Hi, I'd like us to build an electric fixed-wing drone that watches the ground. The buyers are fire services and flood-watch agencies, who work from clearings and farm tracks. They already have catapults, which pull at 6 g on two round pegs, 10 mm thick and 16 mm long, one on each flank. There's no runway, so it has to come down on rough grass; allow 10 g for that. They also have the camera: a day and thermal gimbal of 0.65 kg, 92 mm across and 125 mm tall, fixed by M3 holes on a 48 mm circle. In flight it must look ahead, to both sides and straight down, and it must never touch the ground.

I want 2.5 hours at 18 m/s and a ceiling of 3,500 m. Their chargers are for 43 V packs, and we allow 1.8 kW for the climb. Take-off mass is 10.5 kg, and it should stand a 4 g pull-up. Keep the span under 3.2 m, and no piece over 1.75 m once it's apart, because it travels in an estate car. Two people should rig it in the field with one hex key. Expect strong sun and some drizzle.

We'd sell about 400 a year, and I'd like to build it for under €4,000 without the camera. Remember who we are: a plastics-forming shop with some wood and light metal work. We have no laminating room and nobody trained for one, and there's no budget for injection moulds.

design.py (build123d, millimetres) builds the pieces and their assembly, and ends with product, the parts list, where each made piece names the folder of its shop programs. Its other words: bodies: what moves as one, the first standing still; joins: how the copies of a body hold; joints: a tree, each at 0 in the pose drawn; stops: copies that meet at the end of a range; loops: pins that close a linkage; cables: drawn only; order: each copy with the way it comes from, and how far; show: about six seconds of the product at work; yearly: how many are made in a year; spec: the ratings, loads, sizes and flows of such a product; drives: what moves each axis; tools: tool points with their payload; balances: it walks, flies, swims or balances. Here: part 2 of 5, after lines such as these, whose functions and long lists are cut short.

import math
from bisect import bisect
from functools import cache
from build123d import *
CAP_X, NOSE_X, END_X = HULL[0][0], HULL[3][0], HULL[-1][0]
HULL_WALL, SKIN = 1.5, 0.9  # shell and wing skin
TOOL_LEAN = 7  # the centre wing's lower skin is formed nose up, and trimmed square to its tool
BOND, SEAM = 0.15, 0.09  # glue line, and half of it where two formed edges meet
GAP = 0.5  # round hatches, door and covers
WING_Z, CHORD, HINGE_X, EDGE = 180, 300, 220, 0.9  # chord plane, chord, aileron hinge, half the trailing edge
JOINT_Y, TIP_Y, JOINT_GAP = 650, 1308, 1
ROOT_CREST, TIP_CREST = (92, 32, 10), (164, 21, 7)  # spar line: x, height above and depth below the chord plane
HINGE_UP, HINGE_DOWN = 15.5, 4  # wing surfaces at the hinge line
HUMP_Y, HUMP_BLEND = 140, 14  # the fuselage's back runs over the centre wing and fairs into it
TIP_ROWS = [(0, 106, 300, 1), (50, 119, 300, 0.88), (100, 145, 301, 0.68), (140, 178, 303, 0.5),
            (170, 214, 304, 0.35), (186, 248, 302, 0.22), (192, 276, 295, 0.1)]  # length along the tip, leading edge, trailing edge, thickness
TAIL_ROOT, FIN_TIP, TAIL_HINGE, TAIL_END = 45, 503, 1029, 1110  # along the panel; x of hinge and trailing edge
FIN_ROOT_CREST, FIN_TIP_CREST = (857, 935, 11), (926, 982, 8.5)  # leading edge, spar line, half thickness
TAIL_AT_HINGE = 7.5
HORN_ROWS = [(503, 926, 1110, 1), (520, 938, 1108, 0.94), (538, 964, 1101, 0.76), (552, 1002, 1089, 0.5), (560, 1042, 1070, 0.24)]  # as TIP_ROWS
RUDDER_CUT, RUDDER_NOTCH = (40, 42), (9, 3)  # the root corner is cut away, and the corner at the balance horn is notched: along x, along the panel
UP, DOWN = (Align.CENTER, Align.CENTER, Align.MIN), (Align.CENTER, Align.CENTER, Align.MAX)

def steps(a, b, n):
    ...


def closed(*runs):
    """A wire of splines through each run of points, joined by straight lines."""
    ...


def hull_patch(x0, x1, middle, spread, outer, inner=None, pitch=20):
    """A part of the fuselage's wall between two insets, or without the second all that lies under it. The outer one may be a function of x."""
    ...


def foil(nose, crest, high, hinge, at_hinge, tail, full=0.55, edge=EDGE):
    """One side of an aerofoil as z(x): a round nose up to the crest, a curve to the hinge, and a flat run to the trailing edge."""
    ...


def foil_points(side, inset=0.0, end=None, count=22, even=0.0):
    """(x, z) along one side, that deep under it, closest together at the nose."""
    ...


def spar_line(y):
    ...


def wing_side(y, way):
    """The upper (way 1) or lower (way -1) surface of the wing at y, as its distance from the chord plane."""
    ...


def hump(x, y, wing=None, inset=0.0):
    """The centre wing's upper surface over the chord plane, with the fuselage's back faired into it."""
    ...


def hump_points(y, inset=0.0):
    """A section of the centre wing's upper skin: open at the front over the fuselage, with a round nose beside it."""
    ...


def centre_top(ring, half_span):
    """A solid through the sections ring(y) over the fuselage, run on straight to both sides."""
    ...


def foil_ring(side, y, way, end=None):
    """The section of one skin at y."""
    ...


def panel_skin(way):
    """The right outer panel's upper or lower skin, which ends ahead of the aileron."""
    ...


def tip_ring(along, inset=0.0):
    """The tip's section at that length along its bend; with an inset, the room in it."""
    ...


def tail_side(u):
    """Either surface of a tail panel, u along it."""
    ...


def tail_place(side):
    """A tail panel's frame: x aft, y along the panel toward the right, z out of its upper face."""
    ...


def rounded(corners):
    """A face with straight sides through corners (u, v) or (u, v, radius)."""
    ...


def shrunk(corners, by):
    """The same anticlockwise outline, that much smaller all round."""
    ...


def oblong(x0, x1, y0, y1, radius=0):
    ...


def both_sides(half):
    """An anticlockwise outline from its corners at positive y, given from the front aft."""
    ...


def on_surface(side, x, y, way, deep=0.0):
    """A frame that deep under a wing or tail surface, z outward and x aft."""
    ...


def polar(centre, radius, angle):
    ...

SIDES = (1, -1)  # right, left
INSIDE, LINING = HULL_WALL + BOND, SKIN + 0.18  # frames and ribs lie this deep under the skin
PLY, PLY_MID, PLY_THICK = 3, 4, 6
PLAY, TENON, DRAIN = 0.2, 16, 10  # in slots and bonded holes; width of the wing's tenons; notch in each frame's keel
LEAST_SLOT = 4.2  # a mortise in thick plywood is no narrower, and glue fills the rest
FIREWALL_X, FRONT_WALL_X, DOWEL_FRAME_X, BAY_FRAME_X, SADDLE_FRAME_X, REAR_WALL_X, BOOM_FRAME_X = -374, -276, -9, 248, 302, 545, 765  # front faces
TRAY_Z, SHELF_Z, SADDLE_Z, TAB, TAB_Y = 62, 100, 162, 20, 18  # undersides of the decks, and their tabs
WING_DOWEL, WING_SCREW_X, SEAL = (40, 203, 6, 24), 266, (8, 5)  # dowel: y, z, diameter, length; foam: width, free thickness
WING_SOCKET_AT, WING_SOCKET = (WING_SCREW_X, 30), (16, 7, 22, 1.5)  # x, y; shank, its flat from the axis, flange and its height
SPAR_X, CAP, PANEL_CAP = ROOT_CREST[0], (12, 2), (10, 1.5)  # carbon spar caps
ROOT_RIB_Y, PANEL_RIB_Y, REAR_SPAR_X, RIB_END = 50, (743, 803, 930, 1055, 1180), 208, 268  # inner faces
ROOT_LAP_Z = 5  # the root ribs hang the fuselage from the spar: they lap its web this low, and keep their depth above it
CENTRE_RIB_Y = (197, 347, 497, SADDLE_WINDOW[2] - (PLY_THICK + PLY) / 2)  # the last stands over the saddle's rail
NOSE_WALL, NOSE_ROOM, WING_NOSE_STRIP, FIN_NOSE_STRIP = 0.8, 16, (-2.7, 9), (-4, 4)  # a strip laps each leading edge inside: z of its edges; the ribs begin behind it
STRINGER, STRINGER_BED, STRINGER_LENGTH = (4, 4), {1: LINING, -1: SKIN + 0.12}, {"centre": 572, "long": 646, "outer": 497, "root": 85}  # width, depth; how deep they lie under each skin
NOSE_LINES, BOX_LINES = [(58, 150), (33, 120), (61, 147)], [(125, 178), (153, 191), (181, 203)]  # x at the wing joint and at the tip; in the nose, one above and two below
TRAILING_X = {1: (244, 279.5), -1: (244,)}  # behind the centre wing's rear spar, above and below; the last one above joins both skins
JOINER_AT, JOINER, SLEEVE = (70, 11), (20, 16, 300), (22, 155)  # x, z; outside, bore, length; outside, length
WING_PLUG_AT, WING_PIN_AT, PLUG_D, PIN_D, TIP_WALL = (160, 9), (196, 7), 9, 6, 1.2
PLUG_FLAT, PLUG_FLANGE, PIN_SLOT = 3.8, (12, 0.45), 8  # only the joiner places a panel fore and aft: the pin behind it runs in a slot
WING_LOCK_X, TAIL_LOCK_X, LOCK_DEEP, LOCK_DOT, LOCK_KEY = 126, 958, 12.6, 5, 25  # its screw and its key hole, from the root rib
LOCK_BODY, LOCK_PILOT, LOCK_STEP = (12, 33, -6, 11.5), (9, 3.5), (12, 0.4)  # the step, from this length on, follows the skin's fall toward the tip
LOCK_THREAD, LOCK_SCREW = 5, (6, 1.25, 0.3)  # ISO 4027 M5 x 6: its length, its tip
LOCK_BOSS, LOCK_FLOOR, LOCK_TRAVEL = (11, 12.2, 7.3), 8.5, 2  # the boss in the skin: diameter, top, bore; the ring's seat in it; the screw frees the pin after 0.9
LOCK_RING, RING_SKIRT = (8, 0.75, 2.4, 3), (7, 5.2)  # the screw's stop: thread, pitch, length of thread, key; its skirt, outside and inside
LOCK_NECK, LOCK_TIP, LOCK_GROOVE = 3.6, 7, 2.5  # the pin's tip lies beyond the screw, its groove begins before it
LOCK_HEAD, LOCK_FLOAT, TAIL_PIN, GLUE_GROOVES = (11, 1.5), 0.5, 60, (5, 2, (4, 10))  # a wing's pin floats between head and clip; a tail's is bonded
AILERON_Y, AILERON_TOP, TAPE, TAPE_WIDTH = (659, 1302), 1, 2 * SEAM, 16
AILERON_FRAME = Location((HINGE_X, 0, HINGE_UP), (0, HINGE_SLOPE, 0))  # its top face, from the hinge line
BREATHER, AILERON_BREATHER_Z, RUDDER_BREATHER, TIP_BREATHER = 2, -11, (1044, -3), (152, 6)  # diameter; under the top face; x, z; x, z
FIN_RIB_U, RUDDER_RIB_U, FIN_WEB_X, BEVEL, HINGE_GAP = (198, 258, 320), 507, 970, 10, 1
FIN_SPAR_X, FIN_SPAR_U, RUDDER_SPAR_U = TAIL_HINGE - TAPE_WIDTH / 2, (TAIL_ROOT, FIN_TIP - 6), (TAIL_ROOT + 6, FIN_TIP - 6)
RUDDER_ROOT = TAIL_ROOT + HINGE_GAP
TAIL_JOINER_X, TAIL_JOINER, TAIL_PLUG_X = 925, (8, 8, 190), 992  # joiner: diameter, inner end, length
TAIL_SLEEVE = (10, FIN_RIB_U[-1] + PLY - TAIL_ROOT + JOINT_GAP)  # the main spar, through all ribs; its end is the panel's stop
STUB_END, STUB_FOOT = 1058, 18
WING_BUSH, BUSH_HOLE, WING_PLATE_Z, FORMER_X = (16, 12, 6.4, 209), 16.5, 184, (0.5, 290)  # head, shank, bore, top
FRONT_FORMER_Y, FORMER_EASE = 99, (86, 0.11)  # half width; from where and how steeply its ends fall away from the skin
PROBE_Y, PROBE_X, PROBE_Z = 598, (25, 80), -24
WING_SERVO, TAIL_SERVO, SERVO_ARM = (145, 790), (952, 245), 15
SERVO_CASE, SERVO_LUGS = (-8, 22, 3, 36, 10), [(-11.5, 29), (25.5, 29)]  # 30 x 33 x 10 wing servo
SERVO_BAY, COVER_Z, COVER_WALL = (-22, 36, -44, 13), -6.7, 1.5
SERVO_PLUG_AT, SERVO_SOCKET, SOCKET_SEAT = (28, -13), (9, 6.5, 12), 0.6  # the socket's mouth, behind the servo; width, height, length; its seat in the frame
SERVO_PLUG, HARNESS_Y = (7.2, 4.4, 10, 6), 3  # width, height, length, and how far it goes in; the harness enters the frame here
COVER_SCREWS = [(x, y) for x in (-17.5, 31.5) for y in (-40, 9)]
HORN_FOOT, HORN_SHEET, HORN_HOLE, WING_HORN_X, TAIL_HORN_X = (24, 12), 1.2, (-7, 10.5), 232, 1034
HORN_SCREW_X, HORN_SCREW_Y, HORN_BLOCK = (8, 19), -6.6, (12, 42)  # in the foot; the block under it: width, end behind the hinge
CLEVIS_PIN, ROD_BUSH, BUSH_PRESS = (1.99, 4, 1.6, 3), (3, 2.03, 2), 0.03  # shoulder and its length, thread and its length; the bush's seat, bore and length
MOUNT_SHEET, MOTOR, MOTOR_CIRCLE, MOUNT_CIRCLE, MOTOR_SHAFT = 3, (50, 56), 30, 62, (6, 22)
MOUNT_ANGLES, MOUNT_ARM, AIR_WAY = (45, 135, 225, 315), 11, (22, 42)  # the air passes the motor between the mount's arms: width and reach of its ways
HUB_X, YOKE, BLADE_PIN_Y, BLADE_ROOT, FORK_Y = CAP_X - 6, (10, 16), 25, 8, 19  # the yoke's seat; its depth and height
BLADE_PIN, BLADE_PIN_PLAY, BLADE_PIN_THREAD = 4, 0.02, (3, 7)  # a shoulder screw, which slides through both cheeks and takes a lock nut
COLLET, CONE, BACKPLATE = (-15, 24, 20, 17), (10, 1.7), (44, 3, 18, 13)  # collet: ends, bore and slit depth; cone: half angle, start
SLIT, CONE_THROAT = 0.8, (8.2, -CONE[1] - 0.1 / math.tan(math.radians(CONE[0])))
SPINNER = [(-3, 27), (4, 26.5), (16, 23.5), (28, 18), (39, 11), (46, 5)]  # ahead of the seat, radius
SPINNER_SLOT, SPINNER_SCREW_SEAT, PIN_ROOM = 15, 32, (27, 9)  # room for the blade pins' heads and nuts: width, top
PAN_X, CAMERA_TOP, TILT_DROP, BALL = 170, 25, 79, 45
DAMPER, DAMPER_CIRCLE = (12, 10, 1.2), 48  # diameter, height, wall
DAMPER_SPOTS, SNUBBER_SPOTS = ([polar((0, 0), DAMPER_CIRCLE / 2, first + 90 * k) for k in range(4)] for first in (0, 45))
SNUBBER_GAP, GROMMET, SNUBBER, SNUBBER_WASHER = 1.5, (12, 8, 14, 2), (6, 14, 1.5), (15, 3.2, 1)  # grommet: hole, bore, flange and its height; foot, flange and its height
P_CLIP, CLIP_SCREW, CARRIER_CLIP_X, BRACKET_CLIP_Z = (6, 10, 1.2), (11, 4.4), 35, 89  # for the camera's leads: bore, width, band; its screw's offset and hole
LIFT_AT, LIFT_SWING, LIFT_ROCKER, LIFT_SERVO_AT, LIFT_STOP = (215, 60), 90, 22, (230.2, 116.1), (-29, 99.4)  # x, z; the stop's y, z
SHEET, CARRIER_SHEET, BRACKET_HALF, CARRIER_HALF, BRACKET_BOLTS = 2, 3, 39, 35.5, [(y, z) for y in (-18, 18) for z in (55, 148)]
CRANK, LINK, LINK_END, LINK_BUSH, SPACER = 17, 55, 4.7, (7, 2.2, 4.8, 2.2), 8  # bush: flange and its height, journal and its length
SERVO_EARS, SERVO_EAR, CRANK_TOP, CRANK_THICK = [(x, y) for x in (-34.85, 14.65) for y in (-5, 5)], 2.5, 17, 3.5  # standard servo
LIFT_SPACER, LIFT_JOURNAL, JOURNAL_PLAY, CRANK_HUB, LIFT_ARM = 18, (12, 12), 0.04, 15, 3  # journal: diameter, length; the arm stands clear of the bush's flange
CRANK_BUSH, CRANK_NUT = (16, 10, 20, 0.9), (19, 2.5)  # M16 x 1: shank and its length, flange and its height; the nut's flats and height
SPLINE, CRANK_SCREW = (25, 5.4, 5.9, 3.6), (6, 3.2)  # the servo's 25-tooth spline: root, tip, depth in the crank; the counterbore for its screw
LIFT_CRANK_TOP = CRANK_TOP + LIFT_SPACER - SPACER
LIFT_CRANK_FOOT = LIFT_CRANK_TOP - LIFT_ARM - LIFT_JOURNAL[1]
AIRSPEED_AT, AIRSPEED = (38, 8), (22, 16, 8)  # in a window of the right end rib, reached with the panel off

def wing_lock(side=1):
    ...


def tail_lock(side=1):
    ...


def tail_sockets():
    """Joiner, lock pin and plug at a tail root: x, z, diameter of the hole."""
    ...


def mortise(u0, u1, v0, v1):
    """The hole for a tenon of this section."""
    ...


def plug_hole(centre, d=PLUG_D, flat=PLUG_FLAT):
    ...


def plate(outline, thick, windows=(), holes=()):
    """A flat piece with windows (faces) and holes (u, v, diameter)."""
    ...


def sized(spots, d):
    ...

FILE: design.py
@cache
def make_tail_root_right():  # in the panel's frame
    nose, crest, high = FIN_ROOT_CREST
    rings, face = [], TAIL_ROOT - JOINT_GAP
    for u in steps(face, STUB_FOOT, 5):
        flare = ((face - u) / (face - STUB_FOOT)) ** 2
        side = foil_points(foil(nose - 22 * flare, crest, high, TAIL_HINGE, TAIL_AT_HINGE, STUB_END - 6 * flare, 0.5, 2.5), count=16)
        rings.append(closed(*([(x, u, 9 * flare + way * z * (1 + 0.3 * flare)) for x, z in side][::way] for way in (1, -1))))
    with BuildPart() as root:
        add(Solid.make_loft(rings))
        add(tail_place(1).inverse() * hull_patch(nose - 40, END_X - 4, 40, 125, -BOND, pitch=6), mode=Mode.SUBTRACT)
        with BuildSketch(Plane.XZ.offset(-face)):
            add(plug_hole((TAIL_PLUG_X, 0)))
            for x, z, d in tail_sockets()[:2]:
                with Locations((x, z)):
                    Circle(d / 2)
        extrude(amount=30, both=True, mode=Mode.SUBTRACT)
    return root.part


def mirrored(piece):
    with BuildPart() as other:
        add(mirror(piece, Plane.XZ, mode=Mode.PRIVATE))
    return other.part


def make_tail_root_left():
    return mirrored(make_tail_root_right())


# ================================================================ wing; z = 0 is the chord plane
def make_centre_upper_skin():
    with BuildPart() as skin:
        add(centre_top(lambda y: closed(hump_points(y), hump_points(y, SKIN)[::-1]), JOINT_Y))
        split(bisect_by=Plane.XY.offset(SEAM))
        with Locations((WING_SCREW_X, 0, 0)):
            Cylinder(BUSH_HOLE / 2, 80, mode=Mode.SUBTRACT)
    return skin.part


LOWER_SKIN_HOLES = [(WING_SCREW_X, 0, WING_BUSH[1] + PLAY), (*WING_SOCKET_AT, WING_SOCKET[0] + 0.5)] + [(sum(PROBE_X) / 2, s * PROBE_Y, 8) for s in SIDES]


def make_centre_lower_skin():
    with BuildPart() as skin:
        extrude(Face(foil_ring(wing_side(0, -1), -JOINT_Y, -1)), 2 * JOINT_Y, dir=(0, 1, 0))
        for lean in (0, TOOL_LEAN):
            split(bisect_by=Plane(Location((SKIN + SEAM, 0, -SEAM), (0, -lean, 0))), keep=Keep.BOTTOM)
        for x, y, d in LOWER_SKIN_HOLES:
            with Locations((x, y, 0)):
                Cylinder(d / 2, 40, mode=Mode.SUBTRACT)
    return skin.part


def rib_outline(upper, lower, end, inset=LINING):
    return Face(closed(foil_points(upper, inset, end), [(x, -z) for x, z in foil_points(lower, inset, end)][::-1]))


def short_rib(upper, lower, end):
    """A rib that begins behind the nose strip."""
    return (rib_outline(upper, lower, end) & rounded(oblong(upper.nose + NOSE_ROOM, end + 1, -50, 50))).face()


def nose_runs(upper, lower, y, inset=LINING, even=0.0):
    """Round a leading edge at y, that deep under the skins: forward above, and back below."""
    sides = [[(x, y, way * z) for x, z in foil_points(side, inset, side.nose + NOSE_ROOM + 6, 8, spread)] for side, way, spread in ((upper, 1, even / 4), (lower, -1, even))]
    return [sides[0][::-1], sides[1]]


def strip_ring(section):
    """A nose strip's section; its inner face is one curve."""
    upper, lower = nose_runs(*section, LINING + NOSE_WALL, 0.6)
    x, y, _ = lower[0]
    return closed(*nose_runs(*section), [*upper[:-1], (x + 0.2, y, (upper[-2][2] + lower[1][2]) / 4), *lower[1:]][::-1])


def nose_sweep(sections):
    """The angle of the leading edge from the first to the last of these sections, which are (upper, lower, y)."""
    (root, _, start), (tip, _, end) = sections[0], sections[-1]
    return round(math.degrees(math.atan2(tip.nose - root.nose, end - start)), 1)


def nose_strip(sections, edges):
    """Trimmed at these two heights, and at its ends square to its length."""
    (root, _, start), (tip, _, end), sweep = sections[0], sections[-1], nose_sweep(sections)
    with BuildPart() as strip:
        add(Solid.make_loft([strip_ring(section) for section in sections]))
        split(bisect_by=Plane.XY.offset(edges[0]))
        split(bisect_by=Plane.XY.offset(edges[1]), keep=Keep.BOTTOM)
        for spot, keep in (((root.nose + NOSE_ROOM, start), Keep.TOP), ((tip.nose, end), Keep.BOTTOM)) * bool(sweep):
            split(bisect_by=Plane(spot, z_dir=polar((0, 0), 1, 90 - sweep)), keep=keep)
    return strip.part


def wing_sections(ys):
    return [(wing_side(y, 1), wing_side(y, -1), y) for y in ys]


CENTRE_STRIP_Y = (HUMP_Y, JOINT_Y - PLY_THICK - BOND)
PANEL_STRIP_Y = (JOINT_Y + JOINT_GAP + PLY_THICK + BOND, TIP_Y - PLY_MID - BOND)


def make_centre_nose_strip():
    return nose_strip(wing_sections(CENTRE_STRIP_Y), WING_NOSE_STRIP)


@cache
def make_panel_nose_strip_right():
    return nose_strip(wing_sections(steps(*PANEL_STRIP_Y, 12)), WING_NOSE_STRIP)


def make_panel_nose_strip_left():
    return mirrored(make_panel_nose_strip_right())


# Each stringer: its kind, the skin that it lies on, its line, and the y at which it begins; those of a panel give way to lock, sleeve and servo
PANEL_ROOT_Y, PAST_SERVO_Y = JOINT_Y + JOINT_GAP + PLY_THICK + 0.4, PANEL_RIB_Y[1] + PLY + 0.4
PAST_LOCK_Y = PANEL_ROOT_Y + LOCK_BODY[1] + 1
STRINGERS = ([("centre", way, (x, x), CENTRE_RIB_Y[-1]) for way, nose in ((1, NOSE_LINES[:1]), (-1, NOSE_LINES[1:]))
              for x in [root for root, _ in nose + BOX_LINES] + list(TRAILING_X[way])]
             + [("outer", 1, NOSE_LINES[0], PAST_SERVO_Y), ("outer", 1, BOX_LINES[0], PAST_LOCK_Y), *[("long", 1, line, PANEL_ROOT_Y) for line in BOX_LINES[1:]]]
             + [("outer", -1, NOSE_LINES[1], PAST_LOCK_Y), ("long", -1, NOSE_LINES[2], PANEL_ROOT_Y)]
             + [(kind, -1, line, y) for kind, y in (("root", PANEL_ROOT_Y), ("outer", PAST_SERVO_Y)) for line in BOX_LINES])
STRINGER_SECTION = oblong(-STRINGER[0] / 2, STRINGER[0] / 2, -STRINGER[1], 0)


@cache
def stringer_seat(kind, way, line, start, side=1):
    """z along a stringer from its inner end, y toward its skin. In a panel's nose it is drawn straight, and is sprung the last few tenths"""
    x = lambda y: line[0] + (line[1] - line[0]) * (y - JOINT_Y) / (TIP_Y - JOINT_Y)
    beds = [on_surface(wing_side(y, way), x(y), side * y, way, STRINGER_BED[way]) for y in steps(start, start + STRINGER_LENGTH[kind], 8)]
    along = (beds[-1].position - beds[0].position).normalized()
    seat = Location(Plane(beds[0].position, x_dir=axis_of(beds[4]).cross(along), z_dir=along))
    return seat * Pos(0, min((seat.inverse() * bed).position.Y for bed in beds), 0)


def stringer(kind):
    return plate(rounded(STRINGER_SECTION), STRINGER_LENGTH[kind])


def make_centre_stringer():
    return stringer("centre")


def make_long_stringer():
    return stringer("long")


def make_outer_stringer():
    return stringer("outer")


def make_root_stringer():
    return stringer("root")


def crosses(row, y):
    """Whether a stringer passes the rib whose inner face is at y."""
    kind, _, _, start = row
    return start <= y < start + STRINGER_LENGTH[kind]


def stringer_notches(y):
    """Upright notches in the rib at y, on whose floors the stringers lie."""
    notches = []
    for row in filter(lambda row: crosses(row, y), STRINGERS):
        seat, way = stringer_seat(*row), row[1]
        along, floor = axis_of(seat), seat * Pos(0, -STRINGER[1] - PLAY / 2, 0)
        at = lambda place, face: place.position + along * ((face - place.position.Y) / along.Y)
        xs = [at(seat * Pos(u, v), face).X for u, v, _ in STRINGER_SECTION for face in (y, y + PLY)]
        middle, up = at(floor, y + PLY / 2), axis_of(seat, (0, 1, 0))
        foot = [(x, middle.Z - (x - middle.X) * up.X / up.Z) for x in (min(xs) - PLAY / 4, max(xs) + PLAY / 4)]
        notches.append(rounded(foot + [(x, way * 70) for x, _ in foot[::-1]]))
    return notches


def lightening(upper, lower, xs, notches, web=5):
    """Round holes that leave this web to the rib's edges and to its notches."""
    spots = [(x, (upper(x) - lower(x)) / 2) for x in xs]
    return [(x, z, round(2 * (min(upper(x) - z - LINING, *[notch.distance_to((x, z, 0)) for notch in notches]) - web))) for x, z in spots]


def web_edges(y):
    """z of the spar web's top and bottom, on which its caps lie; a panel's upper cap has a thicker bed of glue."""
    (_, high, deep), outer = spar_line(y), y > JOINT_Y
    depth = LINING + (PANEL_CAP if outer else CAP)[1]
    return high - depth - 0.1 * outer, depth - deep


def spar_notches(y, cap, lap=None):
    """Where the spar crosses a rib whose middle is at y: room for both caps, and the slot for the web from below, up to the lap or half way."""
    x, (top, bottom) = spar_line(y)[0], web_edges(y)
    half, web = cap[0] / 2 + 0.4, PLY_MID / 2 + (0.3 if y > JOINT_Y else 0.1)
    return [rounded(oblong(x - half, x + half, top - 0.1, 70)), rounded(oblong(x - half, x + half, -20, bottom + 0.1)),
            rounded(oblong(x - web, x + web, -20, lap or (top + bottom) / 2))]


SLEEVE_HOLE = (*JOINER_AT, SLEEVE[0] + PLAY)
REAR_SPAR_Z = (wing_side(0, 1)(REAR_SPAR_X + PLY) - LINING, SKIN + SEAM - wing_side(0, -1)(REAR_SPAR_X + PLY))  # top and bottom in the centre wing


def centre_notches(lap=None):
    """Where both spars cross a rib of the centre wing."""
    return spar_notches(0, CAP, lap) + [mortise(REAR_SPAR_X, REAR_SPAR_X + PLY, -20, sum(REAR_SPAR_Z) / 2)]


def make_centre_rib():
    upper, lower = wing_side(0, 1), wing_side(0, -1)
    notches = centre_notches() + stringer_notches(CENTRE_RIB_Y[0])
    return plate(short_rib(upper, lower, RIB_END), PLY, notches, [SLEEVE_HOLE] + lightening(upper, lower, (42, 110, 139, 167, 195), notches))


def make_root_rib():  # under the hump, between its formers
    lower, y = wing_side(0, -1), ROOT_RIB_Y + PLY_THICK
    xs = steps(FORMER_X[0] + PLY_THICK, FORMER_X[1], 24)
    top, bottom = [(x, hump(x, y) - LINING * 1.06) for x in xs], [(x, LINING * 1.03 - lower(x)) for x in xs]
    dowel, floor = WING_DOWEL[1] - WING_Z, WING_PLATE_Z - WING_Z
    return plate([Face(closed(bottom, top[::-1])), rounded(oblong(FORMER_X[0], xs[1], dowel - TENON / 2, dowel + TENON / 2))], PLY_THICK,
                 centre_notches(ROOT_LAP_Z) + [mortise(WING_SCREW_X - TENON / 2, WING_SCREW_X + TENON / 2, floor, floor + PLY_THICK)],
                 [(36, 16, 28), (68, 14, 24), (124, 15, 26), (161, 13, 20), (192, 12, 14)])


def former(x, thick, half, foot):
    start, ease = FORMER_EASE
    top = [(y, min(hump(at, y) for at in (x, x + thick)) - LINING * math.hypot(1, hump(x, y + 0.5) - hump(x, y - 0.5)) - ease * max(abs(y) - start, 0))
           for y in steps(-half, half, 36)]
    return Face(closed(top[::-1], [(-half, foot)], [(half, foot)]))


def dowel_former(x, half, mortises=()):
    y, z, d = WING_DOWEL[0], WING_DOWEL[1] - WING_Z, WING_DOWEL[2]
    return plate(former(x, PLY_THICK, half, 0.5), PLY_THICK, [rounded(oblong(-26, 26, 12, 38, 10)), *mortises], sized([(s * y, z) for s in SIDES], d + 0.1))


def make_front_former():  # closes the hump's front out to the wing's nose
    z = WING_DOWEL[1] - WING_Z
    return dowel_former(FORMER_X[0], FRONT_FORMER_Y, [mortise(y, y + PLY_THICK, z - TENON / 2, z + TENON / 2) for y in (ROOT_RIB_Y, -ROOT_RIB_Y - PLY_THICK)])


def make_dowel_doubler():  # doubles the dowels' seat
    return dowel_former(FORMER_X[0] + PLY_THICK, ROOT_RIB_Y)


def make_rear_former():
    return plate(former(FORMER_X[1], PLY_MID, 78, 0.2), PLY_MID)


def make_screw_plate():
    outline = [rounded(oblong(-18, 18, -ROOT_RIB_Y, ROOT_RIB_Y)), rounded(oblong(-TENON / 2, TENON / 2, -ROOT_RIB_Y - PLY_THICK, ROOT_RIB_Y + PLY_THICK))]
    return plate(outline, PLY_THICK, [plug_hole((0, WING_SOCKET_AT[1]), *WING_SOCKET[:2])], [(0, 0, WING_BUSH[1] + PLAY)])


def make_wing_bush():  # z = 0 on the saddle plate
    head, shank, bore, top = WING_BUSH
    floor = SADDLE_Z + PLY_THICK
    with BuildPart() as bush:
        Cylinder(shank / 2, top - floor, align=UP)
        with Locations((0, 0, WING_PLATE_Z + PLY_THICK - floor)):
            Cylinder(head / 2, top - WING_PLATE_Z - PLY_THICK, align=UP)
        chamfer(bush.edges().filter_by(GeomType.CIRCLE).sort_by(Axis.Z)[0], 0.5)
        Cylinder(bore / 2, top - floor, align=UP, mode=Mode.SUBTRACT)
    return bush.part


def lock_hole(seat, d):
    return seat.position.X, seat.position.Z, d


WEB_TENON = (JOINER_AT[1] - TENON / 2, JOINER_AT[1] + TENON / 2)  # z; the spar webs pass through both ribs at a wing joint


def make_end_rib():
    (x, z), (length, high, _) = AIRSPEED_AT, AIRSPEED
    windows = [mortise(SPAR_X - LEAST_SLOT / 2, SPAR_X + LEAST_SLOT / 2, *WEB_TENON), mortise(x - length / 2, x + length / 2, z - high / 2, z + high / 2)]
    return plate(rib_outline(wing_side(0, 1), wing_side(0, -1), RIB_END + 12), PLY_THICK, windows + [plug_hole(WING_PLUG_AT)],
                 [SLEEVE_HOLE, lock_hole(wing_lock(), PIN_D + 2 * LOCK_FLOAT), (*WING_PIN_AT, PIN_D + PLAY)])


def rib_slots(top, bottom, root_lap=None):
    """Where the centre wing's ribs cross a spar."""
    middle = (top + bottom) / 2
    ribs = [(ROOT_RIB_Y, PLY_THICK, root_lap or middle)] + [(y, PLY, middle) for y in CENTRE_RIB_Y]
    return [mortise(*sorted((s * y, s * (y + thick))), lap + PLAY / 2, 60) for y, thick, lap in ribs for s in SIDES]


def make_centre_web():
    (top, bottom), half = web_edges(0), JOINT_Y - PLY_THICK
    return plate([rounded(oblong(-half, half, bottom, top)), rounded(oblong(-JOINT_Y, JOINT_Y, *WEB_TENON))], PLY_MID, rib_slots(top, bottom, ROOT_LAP_Z),
                 sized([(s * 22, (top + bottom) / 2) for s in SIDES], 10))


def make_centre_rear_spar():  # closes the torsion box
    (top, bottom), half = REAR_SPAR_Z, JOINT_Y - PLY_THICK
    return plate(rounded(oblong(-half, half, bottom, top)), PLY, rib_slots(top, bottom))


def servo_seat(surface, at, side=1):
    """The servo's frame, with its cover flush in the lower skin."""
    x, y = at
    lower, (front, rear) = surface(y - 15), SERVO_BAY[:2]
    a, m, b = (-lower(x + d) for d in (front, (front + rear) / 2, rear))
    slope = (b - a) / (rear - front)
    return Location((x, side * y, (a + b) / 4 + m / 2 - slope * (front + rear) / 2 - COVER_Z), (0, -math.degrees(math.atan(slope)), 0))


def wing_servo(side=1):
    return servo_seat(lambda y: wing_side(y, -1), WING_SERVO, side)


def tail_servo(side=1):
    return servo_seat(tail_side, TAIL_SERVO, side)


def servo_opening(seat):
    x0, x1, y0, y1 = SERVO_BAY
    at = (seat * Pos(0, 0, COVER_Z)).position
    return oblong(at.X + x0, at.X + x1, at.Y + y0, at.Y + y1, 4)


def lock_holes(seat):
    return [(seat * Pos(0, LOCK_DOT, LOCK_DEEP), 3.4), (seat * Pos(0, LOCK_KEY, LOCK_DEEP), LOCK_BOSS[0] + 0.5)]


def drilled(body, holes):
    """A skin with holes: frame with z outward, diameter."""
    with BuildPart() as skin:
        add(body)
        for place, d in holes:
            with Locations(place):
                Cylinder(d / 2, 6, mode=Mode.SUBTRACT)
    return skin.part


def with_servo_opening(body, seat):
    with BuildPart() as skin:
        add(body)
        extrude(rounded(servo_opening(seat)), -20, mode=Mode.SUBTRACT)
    return skin.part


@cache
def make_panel_upper_right():
    return drilled(panel_skin(1), lock_holes(wing_lock()))


@cache
def make_panel_lower_right():
    return with_servo_opening(panel_skin(-1), wing_servo())


def make_panel_upper_left():
    return mirrored(make_panel_upper_right())


def make_panel_lower_left():
    return mirrored(make_panel_lower_right())


def closing_rib(y):
    """A panel's first or last rib: under the skins up to the hinge, and flush with the wing beside the aileron."""
    with BuildSketch() as sketch:
        add(rib_outline(wing_side(y, 1), wing_side(y, -1), HINGE_X))
        add(rounded([(HINGE_X - 0.5, -HINGE_DOWN), (CHORD, -EDGE), (CHORD, EDGE), (HINGE_X - 0.5, HINGE_UP)]))
    return sketch.sketch


def make_panel_root_rib():
    root = JOINT_Y + JOINT_GAP
    web = mortise(spar_line(root)[0] - PLY_MID / 2, spar_line(root + PLY_THICK)[0] + PLY_MID / 2, *WEB_TENON)
    return plate(closing_rib(root + PLY_THICK), PLY_THICK, [web, plug_hole(WING_PLUG_AT), Pos(*WING_PIN_AT) * SlotOverall(PIN_SLOT, PIN_D + PLAY)],
                 [SLEEVE_HOLE, lock_hole(wing_lock(), LOCK_PILOT[0] + PLAY)])


def panel_rib(y, xs, sleeve=False):
    upper, lower = wing_side(y + PLY, 1), wing_side(y + PLY, -1)
    notches = spar_notches(y + PLY / 2, PANEL_CAP) + stringer_notches(y)
    return plate(short_rib(upper, lower, REAR_SPAR_X), PLY, notches, [SLEEVE_HOLE] * sleeve + lightening(upper, lower, xs, notches, 4))

def make_inner_servo_rib():
    return panel_rib(PANEL_RIB_Y[0], (34, 146, 196), True)


def make_outer_servo_rib():
    return panel_rib(PANEL_RIB_Y[1], (40,), True)


def make_third_rib():
    return panel_rib(PANEL_RIB_Y[2], (56, 84, 137, 159, 180))


def make_fourth_rib():
    return panel_rib(PANEL_RIB_Y[3], (76, 101, 150, 169))


def make_fifth_rib():
    return panel_rib(PANEL_RIB_Y[4], (118, 137))


TIP_PINS = [(140, 6), (200, 7)]
TIP_HOLES = sized([*TIP_PINS, TIP_BREATHER], 4.1)


def make_tip_rib():
    return plate(closing_rib(TIP_Y), PLY_MID, holes=TIP_HOLES)


def make_tip_plug():
    return plate(rib_outline(wing_side(TIP_Y + 5, 1), wing_side(TIP_Y + 5, -1), RIB_END, TIP_WALL + 0.2), PLY, [rounded(oblong(100, 114, -20, 30))], TIP_HOLES)


SPAR_Y = (JOINT_Y + JOINT_GAP + PLY_THICK + 1, TIP_Y - PLY_MID - 1)
SPAR_SWEEP = math.atan2(TIP_CREST[0] - SPAR_X, TIP_Y - JOINT_Y)


def make_panel_web():  # along the swept spar from its root
    along = lambda y: (y - SPAR_Y[0]) / math.cos(SPAR_SWEEP)
    ends = [(along(y), *web_edges(y)) for y in SPAR_Y]
    outline = [(s, bottom) for s, top, bottom in ends] + [(s, top) for s, top, bottom in ends[::-1]]
    slots = [rounded(oblong(along(y) - 0.4, along(y + PLY) + 0.4, sum(web_edges(y + PLY / 2)) / 2, 60)) for y in PANEL_RIB_Y]
    return plate([rounded(outline), rounded(oblong(-PLY_THICK - 0.5, 1, *WEB_TENON))], PLY_MID, slots)


def make_rear_spar():
    ys, x = steps(JOINT_Y + JOINT_GAP + PLY_THICK, TIP_Y - PLY_MID, 4), REAR_SPAR_X + PLY
    return plate(Face(closed([(y, LINING - wing_side(y, -1)(x)) for y in ys], [(y, wing_side(y, 1)(x) - SKIN - SEAM) for y in ys[::-1]])), PLY)


@cache
def make_tip_right():  # y = 0 at its root; one printed piece, since its bend would lock in a forming tool
    length = TIP_ROWS[-1][0]
    with BuildPart() as tip:
        add(Solid.make_loft([tip_ring(s) for s in steps(0, 165, 11) + [177, 185, 190, length]]))
        add(Solid.make_loft([tip_ring(s, TIP_WALL) for s in steps(-1, 160, 11)]), mode=Mode.SUBTRACT)
    return tip.part


def make_tip_left():
    return mirrored(make_tip_right())


AILERON_SPAN, AILERON_CHORD = AILERON_Y[1] - AILERON_Y[0], math.hypot(CHORD - HINGE_X, HINGE_UP - EDGE)


def make_aileron_top():  # x = 0 on the hinge line
    return plate(rounded(oblong(1, AILERON_CHORD, -AILERON_SPAN / 2, AILERON_SPAN / 2)), AILERON_TOP)


def aileron_section(inset):
    """The aileron under its top face, in that face's frame, run on 4 above it."""
    local = lambda x, z: tuple((AILERON_FRAME.inverse() * Pos(x, 0, z)).position)[::2]
    front, rear = local(HINGE_X + 9, -HINGE_DOWN + 9 * (HINGE_DOWN - EDGE) / (CHORD - HINGE_X)), local(CHORD, -EDGE)
    section = [(*front, 2.5), (AILERON_CHORD, rear[1] - (rear[0] - AILERON_CHORD) * 0.22), (AILERON_CHORD + 0.4, 4), (TAPE_WIDTH / 2 + 1, 4)]
    return rounded(shrunk(section, inset))


def aileron_body(inset=0.0):
    with BuildPart() as body:
        extrude(Plane.XZ * aileron_section(inset), AILERON_SPAN, both=True)
        half = AILERON_SPAN / 2
        extrude(Plane.YZ * rounded(shrunk([(2 - half, -24), (half - 2, -24), (half + 0.5, 6), (-half - 0.5, 6)], inset)), 100, mode=Mode.INTERSECT)
    return body.part


@cache
def aileron_tray():
    with BuildPart() as tray:
        add(aileron_body())
        add(aileron_body(SKIN), mode=Mode.SUBTRACT)
        split(bisect_by=Plane.XY.offset(-AILERON_TOP - SEAM), keep=Keep.BOTTOM)
    return tray.part


def horn_holes(k, place, d=2.4):
    """The screws of the kth horn, in the frame of a piece at that place."""
    return [(place.inverse() * HORNS[k] * Pos(x, HORN_SCREW_Y, 0), d) for x in HORN_SCREW_X]


def aileron_holes(k):
    """The horn's screws, and the breather in the middle of the front wall."""
    wall = aileron_section(0).edges().sort_by(Axis.X)[0]
    spot = wall.intersect(Axis((0, AILERON_BREATHER_Z, 0), (1, 0, 0)))[0]
    return horn_holes(k, AILERONS[k]) + [(Location((spot.X, 0, spot.Y), (0, -90, 0)), BREATHER)]


def make_aileron_tray_right():
    return drilled(aileron_tray(), aileron_holes(0))


def make_aileron_tray_left():
    return drilled(aileron_tray(), aileron_holes(1))


def horn_block(section, k):
    """Fills a control surface under the whole foot of its horn, and takes its screws."""
    with BuildPart() as block:
        extrude(section, HORN_BLOCK[0], dir=(0, 0, 1))
        for place, d in horn_holes(k, HORN_BLOCKS[k], 1.7):
            with Locations(place):
                Cylinder(d / 2, 40, mode=Mode.SUBTRACT)
    return block.part


def make_aileron_rib():
    with BuildSketch() as sketch:
        add(aileron_section(LINING))
        add(rounded(oblong(0, HORN_BLOCK[1], -30, -AILERON_TOP - BOND)), mode=Mode.INTERSECT)
        fillet(sketch.vertices().group_by(Axis.Y)[-1], 1)
    return horn_block(sketch.sketch, 0)


def make_aileron_hinge():  # aramid cloth
    return plate(rounded(oblong(-TAPE_WIDTH / 2, TAPE_WIDTH / 2, 2 - AILERON_SPAN / 2, AILERON_SPAN / 2 - 2)), TAPE)


def make_probe_holder():  # y = 0 in its middle
    front, rear = PROBE_X
    top = [(x, -wing_side(0, -1)(x) - BOND) for x in steps(front, rear, 6)]
    with BuildPart() as holder:
        extrude(Plane.XZ * Face(closed(top, [(rear - 6, PROBE_Z - 7)], [(front, PROBE_Z - 7)])), 7, both=True)
        chamfer(holder.edges().filter_by(Axis.X).group_by(Axis.Z)[0], 3)
        with Locations(Location((front, 0, PROBE_Z), (0, 90, 0))):
            Cylinder(6.2 / 2, (rear - front) / 2, align=UP, mode=Mode.SUBTRACT)
        with Locations(((front + rear) / 2, 0, PROBE_Z - 4)):
            Cylinder(8 / 2, 30, align=UP, mode=Mode.SUBTRACT)
    return holder.part


# ================================================================ tail; y along the panel, z = 0 its middle plane
def bevelled(outline, inset=0.0):
    """A block over an outline whose sides lean in by the bevel, from half a hinge strip above the middle plane."""
    lean = math.tan(math.radians(BEVEL))
    levels = (-4, 16) if inset else (TAPE / 2, 16)
    return Solid.make_loft([(Pos(0, 0, z) * rounded(shrunk(outline, inset + z * lean))).outer_wire() for z in levels], ruled=True)


def tail_half(stations, inset=0.0):
    """Half of a tail panel's body; with an inset, the room under its skin."""
    rings = []
    for u in stations:
        points = foil_points(tail_side(u + 0.7 * inset * (u > FIN_TIP)), inset)
        rings.append(closed([(x, u, z) for x, z in points], [(points[-1][0], u, -2)], [(points[0][0], u, -2)]))
    return Solid.make_loft(rings)


def fin_body(inset=0.0, past=0.0):
    with BuildPart() as body:
        add(tail_half(steps(TAIL_ROOT - past - inset, FIN_TIP, 4), inset))
        add(bevelled(oblong(800, TAIL_HINGE - HINGE_GAP / 2, 0, FIN_TIP - HINGE_GAP), inset), mode=Mode.INTERSECT)
    return body.part


@cache
def fin_shell():
    with BuildPart() as shell:
        add(fin_body())
        add(fin_body(SKIN), mode=Mode.SUBTRACT)
    return shell.part


@cache
def make_fin_upper_right():
    return drilled(fin_shell(), lock_holes(tail_lock()))


@cache
def make_fin_lower_right():
    return with_servo_opening(mirror(fin_shell(), Plane.XY), tail_servo())


def make_fin_upper_left():
    return mirrored(make_fin_upper_right())


def make_fin_lower_left():
    return mirrored(make_fin_lower_right())


def rudder_body(inset=0.0):
    front, root, (cut_x, cut_u), (notch_x, notch_u) = TAIL_HINGE + HINGE_GAP / 2, RUDDER_ROOT, RUDDER_CUT, RUDDER_NOTCH
    outline = [(front, root), (TAIL_END - cut_x, root), (TAIL_END + cut_x, root + 2 * cut_u), (TAIL_END + cut_x, 600),
               (880, 600), (880, FIN_TIP + HINGE_GAP), (front + notch_x, FIN_TIP + HINGE_GAP), (front + notch_x, FIN_TIP - notch_u), (front, FIN_TIP - notch_u)]
    with BuildPart() as body:
        add(tail_half(steps(TAIL_ROOT - 5, FIN_TIP, 3), inset))
        add(tail_half([FIN_TIP, 512, 521, 530, 538, 545, 551, 556 - inset / 2, HORN_ROWS[-1][0] - inset], inset))
        add(bevelled(outline, inset), mode=Mode.INTERSECT)
    return body.part


@cache
def make_rudder_skin_a():  # upper right
    with BuildPart() as skin:
        add(rudder_body())
        add(rudder_body(SKIN), mode=Mode.SUBTRACT)
    return skin.part


@cache
def make_rudder_skin_b():  # upper left
    return mirrored(make_rudder_skin_a())


def rudder_holes(side):
    """In a lower skin: the horn's screws, and the breather in the root's wall, which also drains it."""
    x, z = RUDDER_BREATHER
    u = RUDDER_ROOT - z * math.tan(math.radians(BEVEL))
    return horn_holes(2 + (side < 0), tail_place(side)) + [(Location((x, side * u, z), (side * (90 + BEVEL), 0, 0)), BREATHER)]


def make_rudder_skin_c():  # lower right
    return drilled(mirror(make_rudder_skin_a(), Plane.XY), rudder_holes(1))


def make_rudder_skin_d():  # lower left
    return drilled(mirror(make_rudder_skin_b(), Plane.XY), rudder_holes(-1))


def hinge_spar_section(way):
    """Half a spar, ahead of the hinge (way -1) or behind it (way 1): it fills one skin's corner, and two hold a whole leaf of the cloth between them."""
    side, far = tail_side(FIN_TIP), TAIL_HINGE + way * TAPE_WIDTH / 2
    near = lambda z: TAIL_HINGE + way * (HINGE_GAP / 2 + LINING + z * math.tan(math.radians(BEVEL)))
    high = side(near(TAIL_AT_HINGE)) - LINING
    corner = [(near(high) + way * SKIN, side(near(high) + way * SKIN) - LINING), (near(high - SKIN), high - SKIN)]  # clears the formed skin's inside radius
    return [(near(0), TAPE / 2), (far, TAPE / 2), (far, side(far) - LINING), *corner][::way]


def make_fin_spar():
    return plate(rounded(hinge_spar_section(-1)), FIN_SPAR_U[1] - FIN_SPAR_U[0])


def make_rudder_spar():
    return plate(rounded(hinge_spar_section(1)), RUDDER_SPAR_U[1] - RUDDER_SPAR_U[0])


def make_fin_web():  # carries the main spar on from the sleeve to the tip
    heights = [(u, tail_side(u)(FIN_WEB_X) - LINING) for u in steps(FIN_RIB_U[-1] + PLY, FIN_SPAR_U[1], 4)]
    return plate(Face(closed([(u, -z) for u, z in heights], heights[::-1])), PLY)


def fin_sections(us):
    return [(tail_side(u), tail_side(u), u) for u in us]


FIN_STRIP_U = (TAIL_ROOT + PLY_MID + BOND, FIN_SPAR_U[1])


def make_fin_nose_strip():
    return nose_strip(fin_sections(steps(*FIN_STRIP_U, 3)), FIN_NOSE_STRIP)


def fin_rib(u, holes):
    side = tail_side(u + PLY)
    return plate(short_rib(side, side, FIN_SPAR_X), PLY, holes=[TAIL_SLEEVE_HOLE, *holes])


TAIL_SLEEVE_HOLE = (TAIL_JOINER_X, 0, TAIL_SLEEVE[0] + PLAY)


def make_fin_root_rib():
    side = tail_side(TAIL_ROOT + PLY_MID)
    return plate(rib_outline(side, side, FIN_SPAR_X), PLY_MID, [plug_hole((TAIL_PLUG_X, 0))], [TAIL_SLEEVE_HOLE, lock_hole(tail_lock(), LOCK_PILOT[0] + PLAY)])


def make_fin_inner_rib():
    return fin_rib(FIN_RIB_U[0], [(1000, 0, 8)])


def make_fin_middle_rib():
    return fin_rib(FIN_RIB_U[1], [(1000, 0, 8)])


def make_fin_outer_rib():
    return fin_rib(FIN_RIB_U[2], sized([(950, 0), (1000, 0)], 8))


def make_rudder_rib():  # carries the balance horn
    side = tail_side(RUDDER_RIB_U + PLY + 1)
    return plate(rib_outline(side, side, TAIL_END - 20), PLY, holes=sized([(985, 0), (1010, 0)], 7))


def make_horn_rib():  # behind the spar
    side = tail_side(TAIL_SERVO[1])
    return horn_block(rounded(both_sides([(x, side(x) - LINING, 0) for x in (TAIL_HINGE + TAPE_WIDTH / 2, TAIL_HINGE + HORN_BLOCK[1])])), 2)


def make_rudder_hinge():  # aramid cloth
    return plate(rounded(oblong(-TAPE_WIDTH / 2, TAPE_WIDTH / 2, *RUDDER_SPAR_U)), TAPE)


# ================================================================ locks and linkages
def make_lock_body():
    (width, length, bottom, top), (pilot, reach), (step, drop) = LOCK_BODY, LOCK_PILOT, LOCK_STEP
    (boss, boss_top, bore), (ring, _, threaded, _) = LOCK_BOSS, LOCK_RING
    with BuildPart() as body:
        with Locations((0, length / 2, bottom)):
            Box(width, length, top - bottom, align=UP)
        extrude(Pos(0, 0, top) * rounded(oblong(-width, width, step, length)), -drop, mode=Mode.SUBTRACT)
        with Locations(outward(0, -reach, 0, 1)):
            Cylinder(pilot / 2, reach, align=UP)
            Cylinder((PIN_D + 0.1) / 2, reach + length, align=UP, mode=Mode.SUBTRACT)
            Cone(PIN_D / 2 + 0.75, PIN_D / 2, 0.75, align=UP, mode=Mode.SUBTRACT)
        with Locations((0, LOCK_KEY, boss_top)):
            Cylinder(boss / 2, boss_top - top + drop, align=DOWN)
            Cylinder(bore / 2, boss_top - LOCK_FLOOR, align=DOWN, mode=Mode.SUBTRACT)
            Cylinder(ring / 2, threaded, align=DOWN, mode=Mode.SUBTRACT)  # M8 x 0.75
        for y, d in ((LOCK_DOT, 3), (LOCK_KEY, LOCK_THREAD)):  # M3, M5
            with Locations((0, y, 0)):
                Cylinder(d / 2, top, align=UP, mode=Mode.SUBTRACT)
    return body.part


LOCK_SCREW_TOP = LOCK_NECK / 2 + LOCK_SCREW[2] + LOCK_SCREW[0]  # when locked
RING_HIGH, RING_STOP = LOCK_BOSS[1] - LOCK_FLOOR, LOCK_SCREW_TOP + LOCK_TRAVEL - LOCK_FLOOR


def make_lock_ring():  # z = 0 on its seat; the screw backs up into its skirt, and the screw's key turns freely in its hexagon
    (d, _, threaded, key), (skirt, bore) = LOCK_RING, RING_SKIRT
    with BuildPart() as ring:
        add(turned([(bore / 2, 0), (skirt / 2, 0), (skirt / 2, RING_HIGH - threaded), (d / 2, RING_HIGH - threaded), (d / 2, RING_HIGH), (0, RING_HIGH),
                    (0, RING_STOP), (bore / 2, RING_STOP)]))
        with BuildSketch():
            RegularPolygon(key / 2, 6, major_radius=False)
        extrude(amount=RING_HIGH, mode=Mode.SUBTRACT)
    return ring.part


def lock_tip():
    """A lock pin's half section from its tip at z = 0. The screw's cone bears on the groove's flank, and so draws the panel home."""
    r, neck, (_, flat, room) = PIN_D / 2, LOCK_NECK / 2, LOCK_SCREW
    foot = flat / 2 - room - LOCK_TIP
    return [(0, 0), (r - 0.8, 0), (r, -0.8), (r, foot + r - neck), (neck, foot), (neck, -LOCK_TIP - LOCK_GROOVE), (r, -LOCK_TIP - LOCK_GROOVE)]


LOCK_RIB_FACE = LOCK_TIP + LOCK_KEY + PLY_THICK + JOINT_GAP  # of the end rib, from the pin's tip


def make_lock_pin():
    (head, high), (neck, width), r = LOCK_HEAD, CLIP_GROOVE, PIN_D / 2
    groove, under = 0.05 - LOCK_RIB_FACE, -LOCK_RIB_FACE - PLY_THICK
    return turned(lock_tip() + [(r, groove + width), (neck / 2, groove + width), (neck / 2, groove), (r, groove), (r, under), (head / 2, under),
                                (head / 2, under - high), (0, under - high)])


def make_tail_lock_pin():  # bonded with a master fin on it as its jig
    (neck, width, places), r = GLUE_GROOVES, PIN_D / 2
    grooves = [(radius, at + along - TAIL_PIN) for at in places[::-1] for radius, along in ((r, width), (neck / 2, width), (neck / 2, 0), (r, 0))]
    return turned(lock_tip() + grooves + [(r, 0.8 - TAIL_PIN), (r - 0.8, -TAIL_PIN), (0, -TAIL_PIN)])


@cache
def make_servo_frame_right():
    x0, x1, y0, y1 = SERVO_BAY
    floor, rim = SERVO_CASE[4] / 2, COVER_Z + COVER_WALL
    with BuildPart() as frame:
        outline = oblong(x0 + 0.1, x1 - 0.1, y0 + 0.1, y1 - 0.1, 3)
        extrude(Pos(0, 0, rim + 1) * rounded(outline), floor + 1 - rim)
        extrude(Pos(0, 0, rim + 1) * rounded(shrunk(outline, COVER_WALL)), floor - 0.8 - rim, mode=Mode.SUBTRACT)
        for spots, foot in ((COVER_SCREWS, rim), ([(x, -y) for x, y in SERVO_LUGS], 1)):
            with Locations(*[(x, y, foot) for x, y in spots]):
                Cylinder(2.8, floor + 1 - foot, align=UP)
                Cylinder(1.7 / 2, 20, align=UP, mode=Mode.SUBTRACT)
        (x, y), (width, _, length) = SERVO_PLUG_AT, SERVO_SOCKET
        extrude(Pos(0, 0, floor + 0.2) * mortise(x - width / 2, x + width / 2, y, y + length), SOCKET_SEAT, mode=Mode.SUBTRACT)
        with Locations((x1, HARNESS_Y, floor)):
            Box(6, 6, 20, align=DOWN, mode=Mode.SUBTRACT)  # the harness is laid in here
    return frame.part


def make_servo_frame_left():
    return mirrored(make_servo_frame_right())


@cache
def make_servo_cover_right():
    fairing = [(-17, COVER_Z), (-15.5, -14, 8), (-7, -20.5, 8), (15, -20.5), (15, COVER_Z)]
    room = [(-15.5, 0), (-14.2, -13.4, 7), (-6.5, -19.2, 7), (16, -19.2), (16, 0)]
    with BuildPart() as cover:
        extrude(Pos(0, 0, COVER_Z) * rounded(shrunk(oblong(*SERVO_BAY, 4), GAP)), COVER_WALL)
        extrude(Plane.XZ * rounded(fairing), 6.5, both=True)
        extrude(Plane.XZ * rounded(room), 5.2, both=True, mode=Mode.SUBTRACT)
        extrude(Pos(0, 0, COVER_Z) * rounded(oblong(15, SERVO_BAY[1], -2.3, 2.3)), COVER_WALL, mode=Mode.SUBTRACT)  # lets the pushrod pass
        with Locations(*[(x, y, COVER_Z) for x, y in COVER_SCREWS]):
            Cylinder(2.5 / 2, COVER_WALL, align=UP, mode=Mode.SUBTRACT)
    return cover.part


def make_servo_cover_left():
    return mirrored(make_servo_cover_right())


def folded(sheet, y0, y1, ear, two=True):
    """A strip from y0 to y1 on z = 0, bent up at y1 and, if two, at y0; seen along y it is cut to the outline ear (x, z)."""
    section = [(y0, 0, 2 * sheet), (y1, 0, 2 * sheet), (y1, 80), (y1 - sheet, 80), (y1 - sheet, sheet, sheet), (y0 + sheet, sheet, sheet), (y0 + sheet, 80), (y0, 80)]
    if not two:
        section = [(y0, 0), *section[1:5], (y0, sheet)]
    with BuildPart() as piece:
        extrude(Plane.YZ * rounded(section), 200, both=True)
        extrude(Plane.XZ * rounded(ear), 100, both=True, mode=Mode.INTERSECT)
    return piece.part


def make_horn():  # z = 0 lies on the control surface, y = 0 in the middle of its blade
    length, width = HORN_FOOT
    x, z = HORN_HOLE
    with BuildPart() as horn:
        add(folded(HORN_SHEET, HORN_SHEET / 2 - width, HORN_SHEET / 2, [(0, 0), (length, 0), (length, 7, 1), (x - 3.5, z + 4, 3), (x - 3.5, z - 3, 3), (0, 5)], False))
        with Locations(Location((x, 0, z), (90, 0, 0))):
            Cylinder(ROD_BUSH[0] / 2, 4, mode=Mode.SUBTRACT)
        with Locations(*[(at, HORN_SCREW_Y) for at in HORN_SCREW_X]):
            Cylinder(2.4 / 2, HORN_SHEET, align=UP, mode=Mode.SUBTRACT)
    return horn.part


def make_rod_bush():  # pressed into each horn; the clevis's pin runs in it
    seat, bore, length = ROD_BUSH
    r = (seat + BUSH_PRESS) / 2
    return turned([(bore / 2, -length / 2), (r, -length / 2), (r, length / 2 - 0.2), (r - 0.2, length / 2), (bore / 2, length / 2)])


# ================================================================ drive; z forward from the yoke's seat
def make_motor_mount():
    with BuildPart() as mount:
        with BuildSketch():
            Circle(11)
            for angle in MOUNT_ANGLES[:2]:
                SlotCenterToCenter(MOUNT_CIRCLE, MOUNT_ARM, rotation=angle)
            Circle(6, mode=Mode.SUBTRACT)
            for circle in (MOTOR_CIRCLE, MOUNT_CIRCLE):
                with PolarLocations(circle / 2, 4, MOUNT_ANGLES[0]):
                    Circle(4.5 / 2, mode=Mode.SUBTRACT)
        extrude(amount=MOUNT_SHEET)
    return mount.part


def cone_radius(z):
    """The collet's radius at z."""
    return 4 + max(-z - CONE[1], 0) * math.tan(math.radians(CONE[0]))


def turned(profile):
    """A solid about z from its half section (radius, z)."""
    with BuildPart() as piece:
        revolve(Plane.XZ * rounded(profile), Axis.Z)
    return piece.part


def make_collet():
    rear, front, bore, slit = COLLET
    with BuildPart() as collet:
        add(turned([(0, rear), (cone_radius(rear), rear), (4, -CONE[1]), (4, front - 0.8), (3.2, front), (0, front)]))  # M8 from the yoke on
        with Locations((0, 0, rear)):
            Cylinder(MOTOR_SHAFT[0] / 2, bore, align=UP, mode=Mode.SUBTRACT)
            Cylinder(MOTOR_SHAFT[0] / 2 - 0.1, bore + 0.65, align=UP, mode=Mode.SUBTRACT)
            Box(20, SLIT, slit, align=UP, mode=Mode.SUBTRACT)
        with Locations((0, 0, front)):
            Cylinder(3 / 2, 10, align=DOWN, mode=Mode.SUBTRACT)  # M3
            Cylinder(2.5 / 2, 12, align=DOWN, mode=Mode.SUBTRACT)
    return collet.part


def make_backplate():
    disc, thick, hub, length = BACKPLATE
    throat, throat_z = CONE_THROAT
    return turned([(throat / 2, 0), (throat / 2, throat_z), (cone_radius(-length), -length), (hub / 2, -length),
                   (hub / 2, -thick), (disc / 2, -thick), (disc / 2, -0.5), (disc / 2 - 0.5, 0)])


def make_yoke():  # the blade pins lie along x
    depth, height = YOKE
    with BuildPart() as yoke:
        with BuildSketch(Plane.YZ):
            with Locations((0, depth / 2)):
                SlotCenterToCenter(2 * BLADE_PIN_Y, depth)
        extrude(amount=height / 2, both=True)
        Cylinder(8.1 / 2, depth, align=UP, mode=Mode.SUBTRACT)
        for side in SIDES:
            extrude(rounded(oblong(-BLADE_ROOT / 2 - 0.1, BLADE_ROOT / 2 + 0.1, side * (FORK_Y + 10) - 10, side * (FORK_Y + 10) + 10, 1.5)), depth, mode=Mode.SUBTRACT)
            with Locations(*[Location((way * height / 2, side * BLADE_PIN_Y, depth / 2), (0, way * 90, 0)) for way in SIDES]):
                CounterSinkHole(BLADE_PIN / 2, BLADE_PIN / 2 + 0.3, height / 2, 90)
    return yoke.part


def make_spinner():
    (foot, _), (tip, flat) = SPINNER[0], SPINNER[-1]
    seat, front = BACKPLATE[0] / 2 + 0.25, COLLET[1]
    with BuildPart() as spinner:
        with BuildSketch(Plane.XZ):
            with BuildLine():
                Spline(*[(r, z) for z, r in SPINNER])
                Polyline((flat, tip), (3.2, tip), (3.2, SPINNER_SCREW_SEAT), (1.7, SPINNER_SCREW_SEAT), (1.7, front), (5, front), (9, front + 4), (14.5, front + 4),
                         (20.5, 17), (23.5, 5), (seat, 1), (seat, foot), (SPINNER[0][1], foot))
            make_face()
        revolve(axis=Axis.Z)
        with Locations((0, 0, foot)):
            Box(YOKE[1] + 0.6, 70, SPINNER_SLOT - foot, align=UP, mode=Mode.SUBTRACT)
            Box(PIN_ROOM[0], 70, PIN_ROOM[1] - foot, align=UP, mode=Mode.SUBTRACT)
    return spinner.part


# ================================================================ camera lift and door
BRACKET_FRAME = Location(Plane((BAY_FRAME_X, 0, LIFT_AT[1]), x_dir=(0, 0, 1), z_dir=(-1, 0, 0)))  # x up from the hinge, z forward
CARRIER_FRAME = Pos(PAN_X, 0, CAMERA_TOP + DAMPER[1])
CARRIER_HINGE = (LIFT_AT[0] - PAN_X, LIFT_AT[1] - CAMERA_TOP - DAMPER[1])
CARRIER_PIN = polar(CARRIER_HINGE, LIFT_ROCKER, LIFT_SWING / 2)
BRACKET_HINGE, BRACKET_SERVO = (0, BAY_FRAME_X - LIFT_AT[0]), (LIFT_SERVO_AT[1] - LIFT_AT[1], BAY_FRAME_X - LIFT_SERVO_AT[0])
BRACKET_STOP = (LIFT_STOP[1] - LIFT_AT[1], LIFT_STOP[0])
BRACKET_CLIP_X = BRACKET_CLIP_Z - LIFT_AT[1]
STANDOFFS = [(BRACKET_SERVO[0] - a, BRACKET_SERVO[1] + b) for a, b in SERVO_EARS]


def make_camera_bracket():
    top = BRACKET_HINGE[1] + 9
    with BuildPart() as bracket:
        add(folded(SHEET, -BRACKET_HALF, BRACKET_HALF, [(-10, 0), (98, 0), (98, 32, 5), (28, 32, 10), (8, top, 8), (-10, top, 9)]))
        with BuildSketch():
            add(rounded(oblong(BRACKET_CLIP_X + 11, 76, -23, 23, 10)))
            with Locations((BRACKET_CLIP_X, CLIP_SCREW[0])):
                Circle(4.5 / 2)
            with Locations(*[(z - LIFT_AT[1], y) for y, z in BRACKET_BOLTS]):
                Circle(4.5 / 2)
            with Locations(BRACKET_STOP):
                Circle(4.2 / 2)  # a self-clinching stand-off is the link's stop
        extrude(amount=SHEET, mode=Mode.SUBTRACT)
        with BuildSketch(Plane.XZ):
            with Locations(BRACKET_HINGE):
                Circle(6.1 / 2)
        extrude(amount=BRACKET_HALF, both=True, mode=Mode.SUBTRACT)
        with BuildSketch(Plane.XZ):
            with Locations(BRACKET_SERVO):
                Circle(CRANK_BUSH[0] / 2)
            with Locations(*STANDOFFS):
                Circle(4.2 / 2)  # self-clinching M3 stand-offs
        extrude(amount=BRACKET_HALF, mode=Mode.SUBTRACT)
        with BuildSketch(Plane.XZ):
            with Locations(BRACKET_SERVO):
                Circle(10 / 2)  # a driver reaches the crank's screw through the other ear
        extrude(amount=-BRACKET_HALF, mode=Mode.SUBTRACT)
    return bracket.part


def make_camera_carrier():
    (hx, hz), (px, pz) = CARRIER_HINGE, CARRIER_PIN
    with BuildPart() as carrier:
        front, rear = -DAMPER_CIRCLE / 2 - DAMPER[0] / 2, CARRIER_CLIP_X + P_CLIP[1] / 2 + 1
        ear = [(front, 0), (rear, 0), (rear, 10), (hx + 6, hz - 10, 6), (px + 7, pz + 1, 5), (px - 1, pz + 7, 5), (hx - 8, hz + 8, 8), (front, 16, 2)]
        add(folded(CARRIER_SHEET, -CARRIER_HALF, CARRIER_HALF, ear))
        with BuildSketch():
            Circle(11)
            with Locations(*DAMPER_SPOTS):
                Circle(3.4 / 2)
            with Locations(*SNUBBER_SPOTS):
                Circle(GROMMET[0] / 2)
            with Locations((CARRIER_CLIP_X, CLIP_SCREW[0])):
                Circle(4.5 / 2)
        extrude(amount=CARRIER_SHEET, mode=Mode.SUBTRACT)
        with BuildSketch(Plane.XZ):
            with Locations(CARRIER_HINGE):
                Circle(8 / 2)  # flanged bushes 6 x 8
        extrude(amount=CARRIER_HALF, both=True, mode=Mode.SUBTRACT)
        with BuildSketch(Plane.XZ):
            with Locations(CARRIER_PIN):
                Circle(3 / 2)  # M3
        extrude(amount=CARRIER_HALF, mode=Mode.SUBTRACT)
    return carrier.part


SNUBBER_SHOULDER, SNUBBER_TOP = DAMPER[1] - GROMMET[3] - SNUBBER_GAP, DAMPER[1] + CARRIER_SHEET + GROMMET[3] + SNUBBER_GAP
SNUBBER_NECK = GROMMET[1] - 2 * SNUBBER_GAP


def make_snubber():  # z = 0 on the camera's base
    (foot, flange, high), neck = SNUBBER, SNUBBER_NECK / 2
    return turned([(1.6, 0), (foot / 2, 0), (foot / 2, SNUBBER_SHOULDER - high), (flange / 2, SNUBBER_SHOULDER - high), (flange / 2, SNUBBER_SHOULDER),
                   (neck, SNUBBER_SHOULDER), (neck, SNUBBER_TOP), (1.6, SNUBBER_TOP)])


def spline_corners(play=0.0):
    teeth, root, tip, _ = SPLINE
    return [polar((0, 0), (d - play) / 2, 360 * (k + half / 2) / teeth) for k in range(teeth) for half, d in enumerate((tip, root))]


def crank_outline(stock=0.0):
    """The lift crank's arm, which tapers from its hub to its eye."""
    hub, eye = CRANK_HUB / 2 + stock, 4 + stock
    angle = math.degrees(math.acos((hub - eye) / CRANK))
    with BuildSketch() as arm:
        with BuildLine():
            heel, nose = CenterArc((0, 0), hub, angle, 360 - 2 * angle), CenterArc((CRANK, 0), eye, -angle, 2 * angle)
            Line(heel @ 1, nose @ 0)
            Line(nose @ 1, heel @ 0)
        make_face()
    return arm.sketch.face()


def make_lift_crank():  # in its servo's frame
    journal, deep, (counterbore, sunk) = LIFT_JOURNAL[0], SPLINE[3], CRANK_SCREW
    with BuildPart() as crank:
        with BuildSketch(Plane.XY.offset(LIFT_CRANK_TOP)):
            add(crank_outline())
            with Locations((CRANK, 0)):
                Circle(3 / 2, mode=Mode.SUBTRACT)  # M3
        extrude(amount=-LIFT_ARM)
        with Locations((0, 0, LIFT_CRANK_FOOT)):
            Cylinder((journal - JOURNAL_PLAY) / 2, LIFT_CRANK_TOP - LIFT_CRANK_FOOT, align=UP)
        chamfer(crank.edges().group_by(Axis.Z)[0], 0.4)
        extrude(Pos(0, 0, LIFT_CRANK_FOOT) * rounded(spline_corners()), deep, mode=Mode.SUBTRACT)
        with Locations((0, 0, LIFT_CRANK_TOP)):
            CounterBoreHole(3.2 / 2, counterbore / 2, sunk, LIFT_CRANK_TOP - LIFT_CRANK_FOOT)
    return crank.part


def make_crank_bush():  # z = 0 under its flange; M16 x 1 beyond the bracket's ear
    (shank, length, flange, high), r = CRANK_BUSH, LIFT_JOURNAL[0] / 2
    return turned([(r, -length), (shank / 2 - 0.6, -length), (shank / 2, 0.6 - length), (shank / 2, 0), (flange / 2, 0), (flange / 2, high), (r, high)])


PIVOT_PIN, PIVOT_GRIP, CLIP_GROOVE = (5.96, 10, 2, 1.5), BRACKET_HALF - CARRIER_HALF + CARRIER_SHEET + 0.6, (5, 0.75)  # journal, head, its height, tip; for a DIN 6799 clip
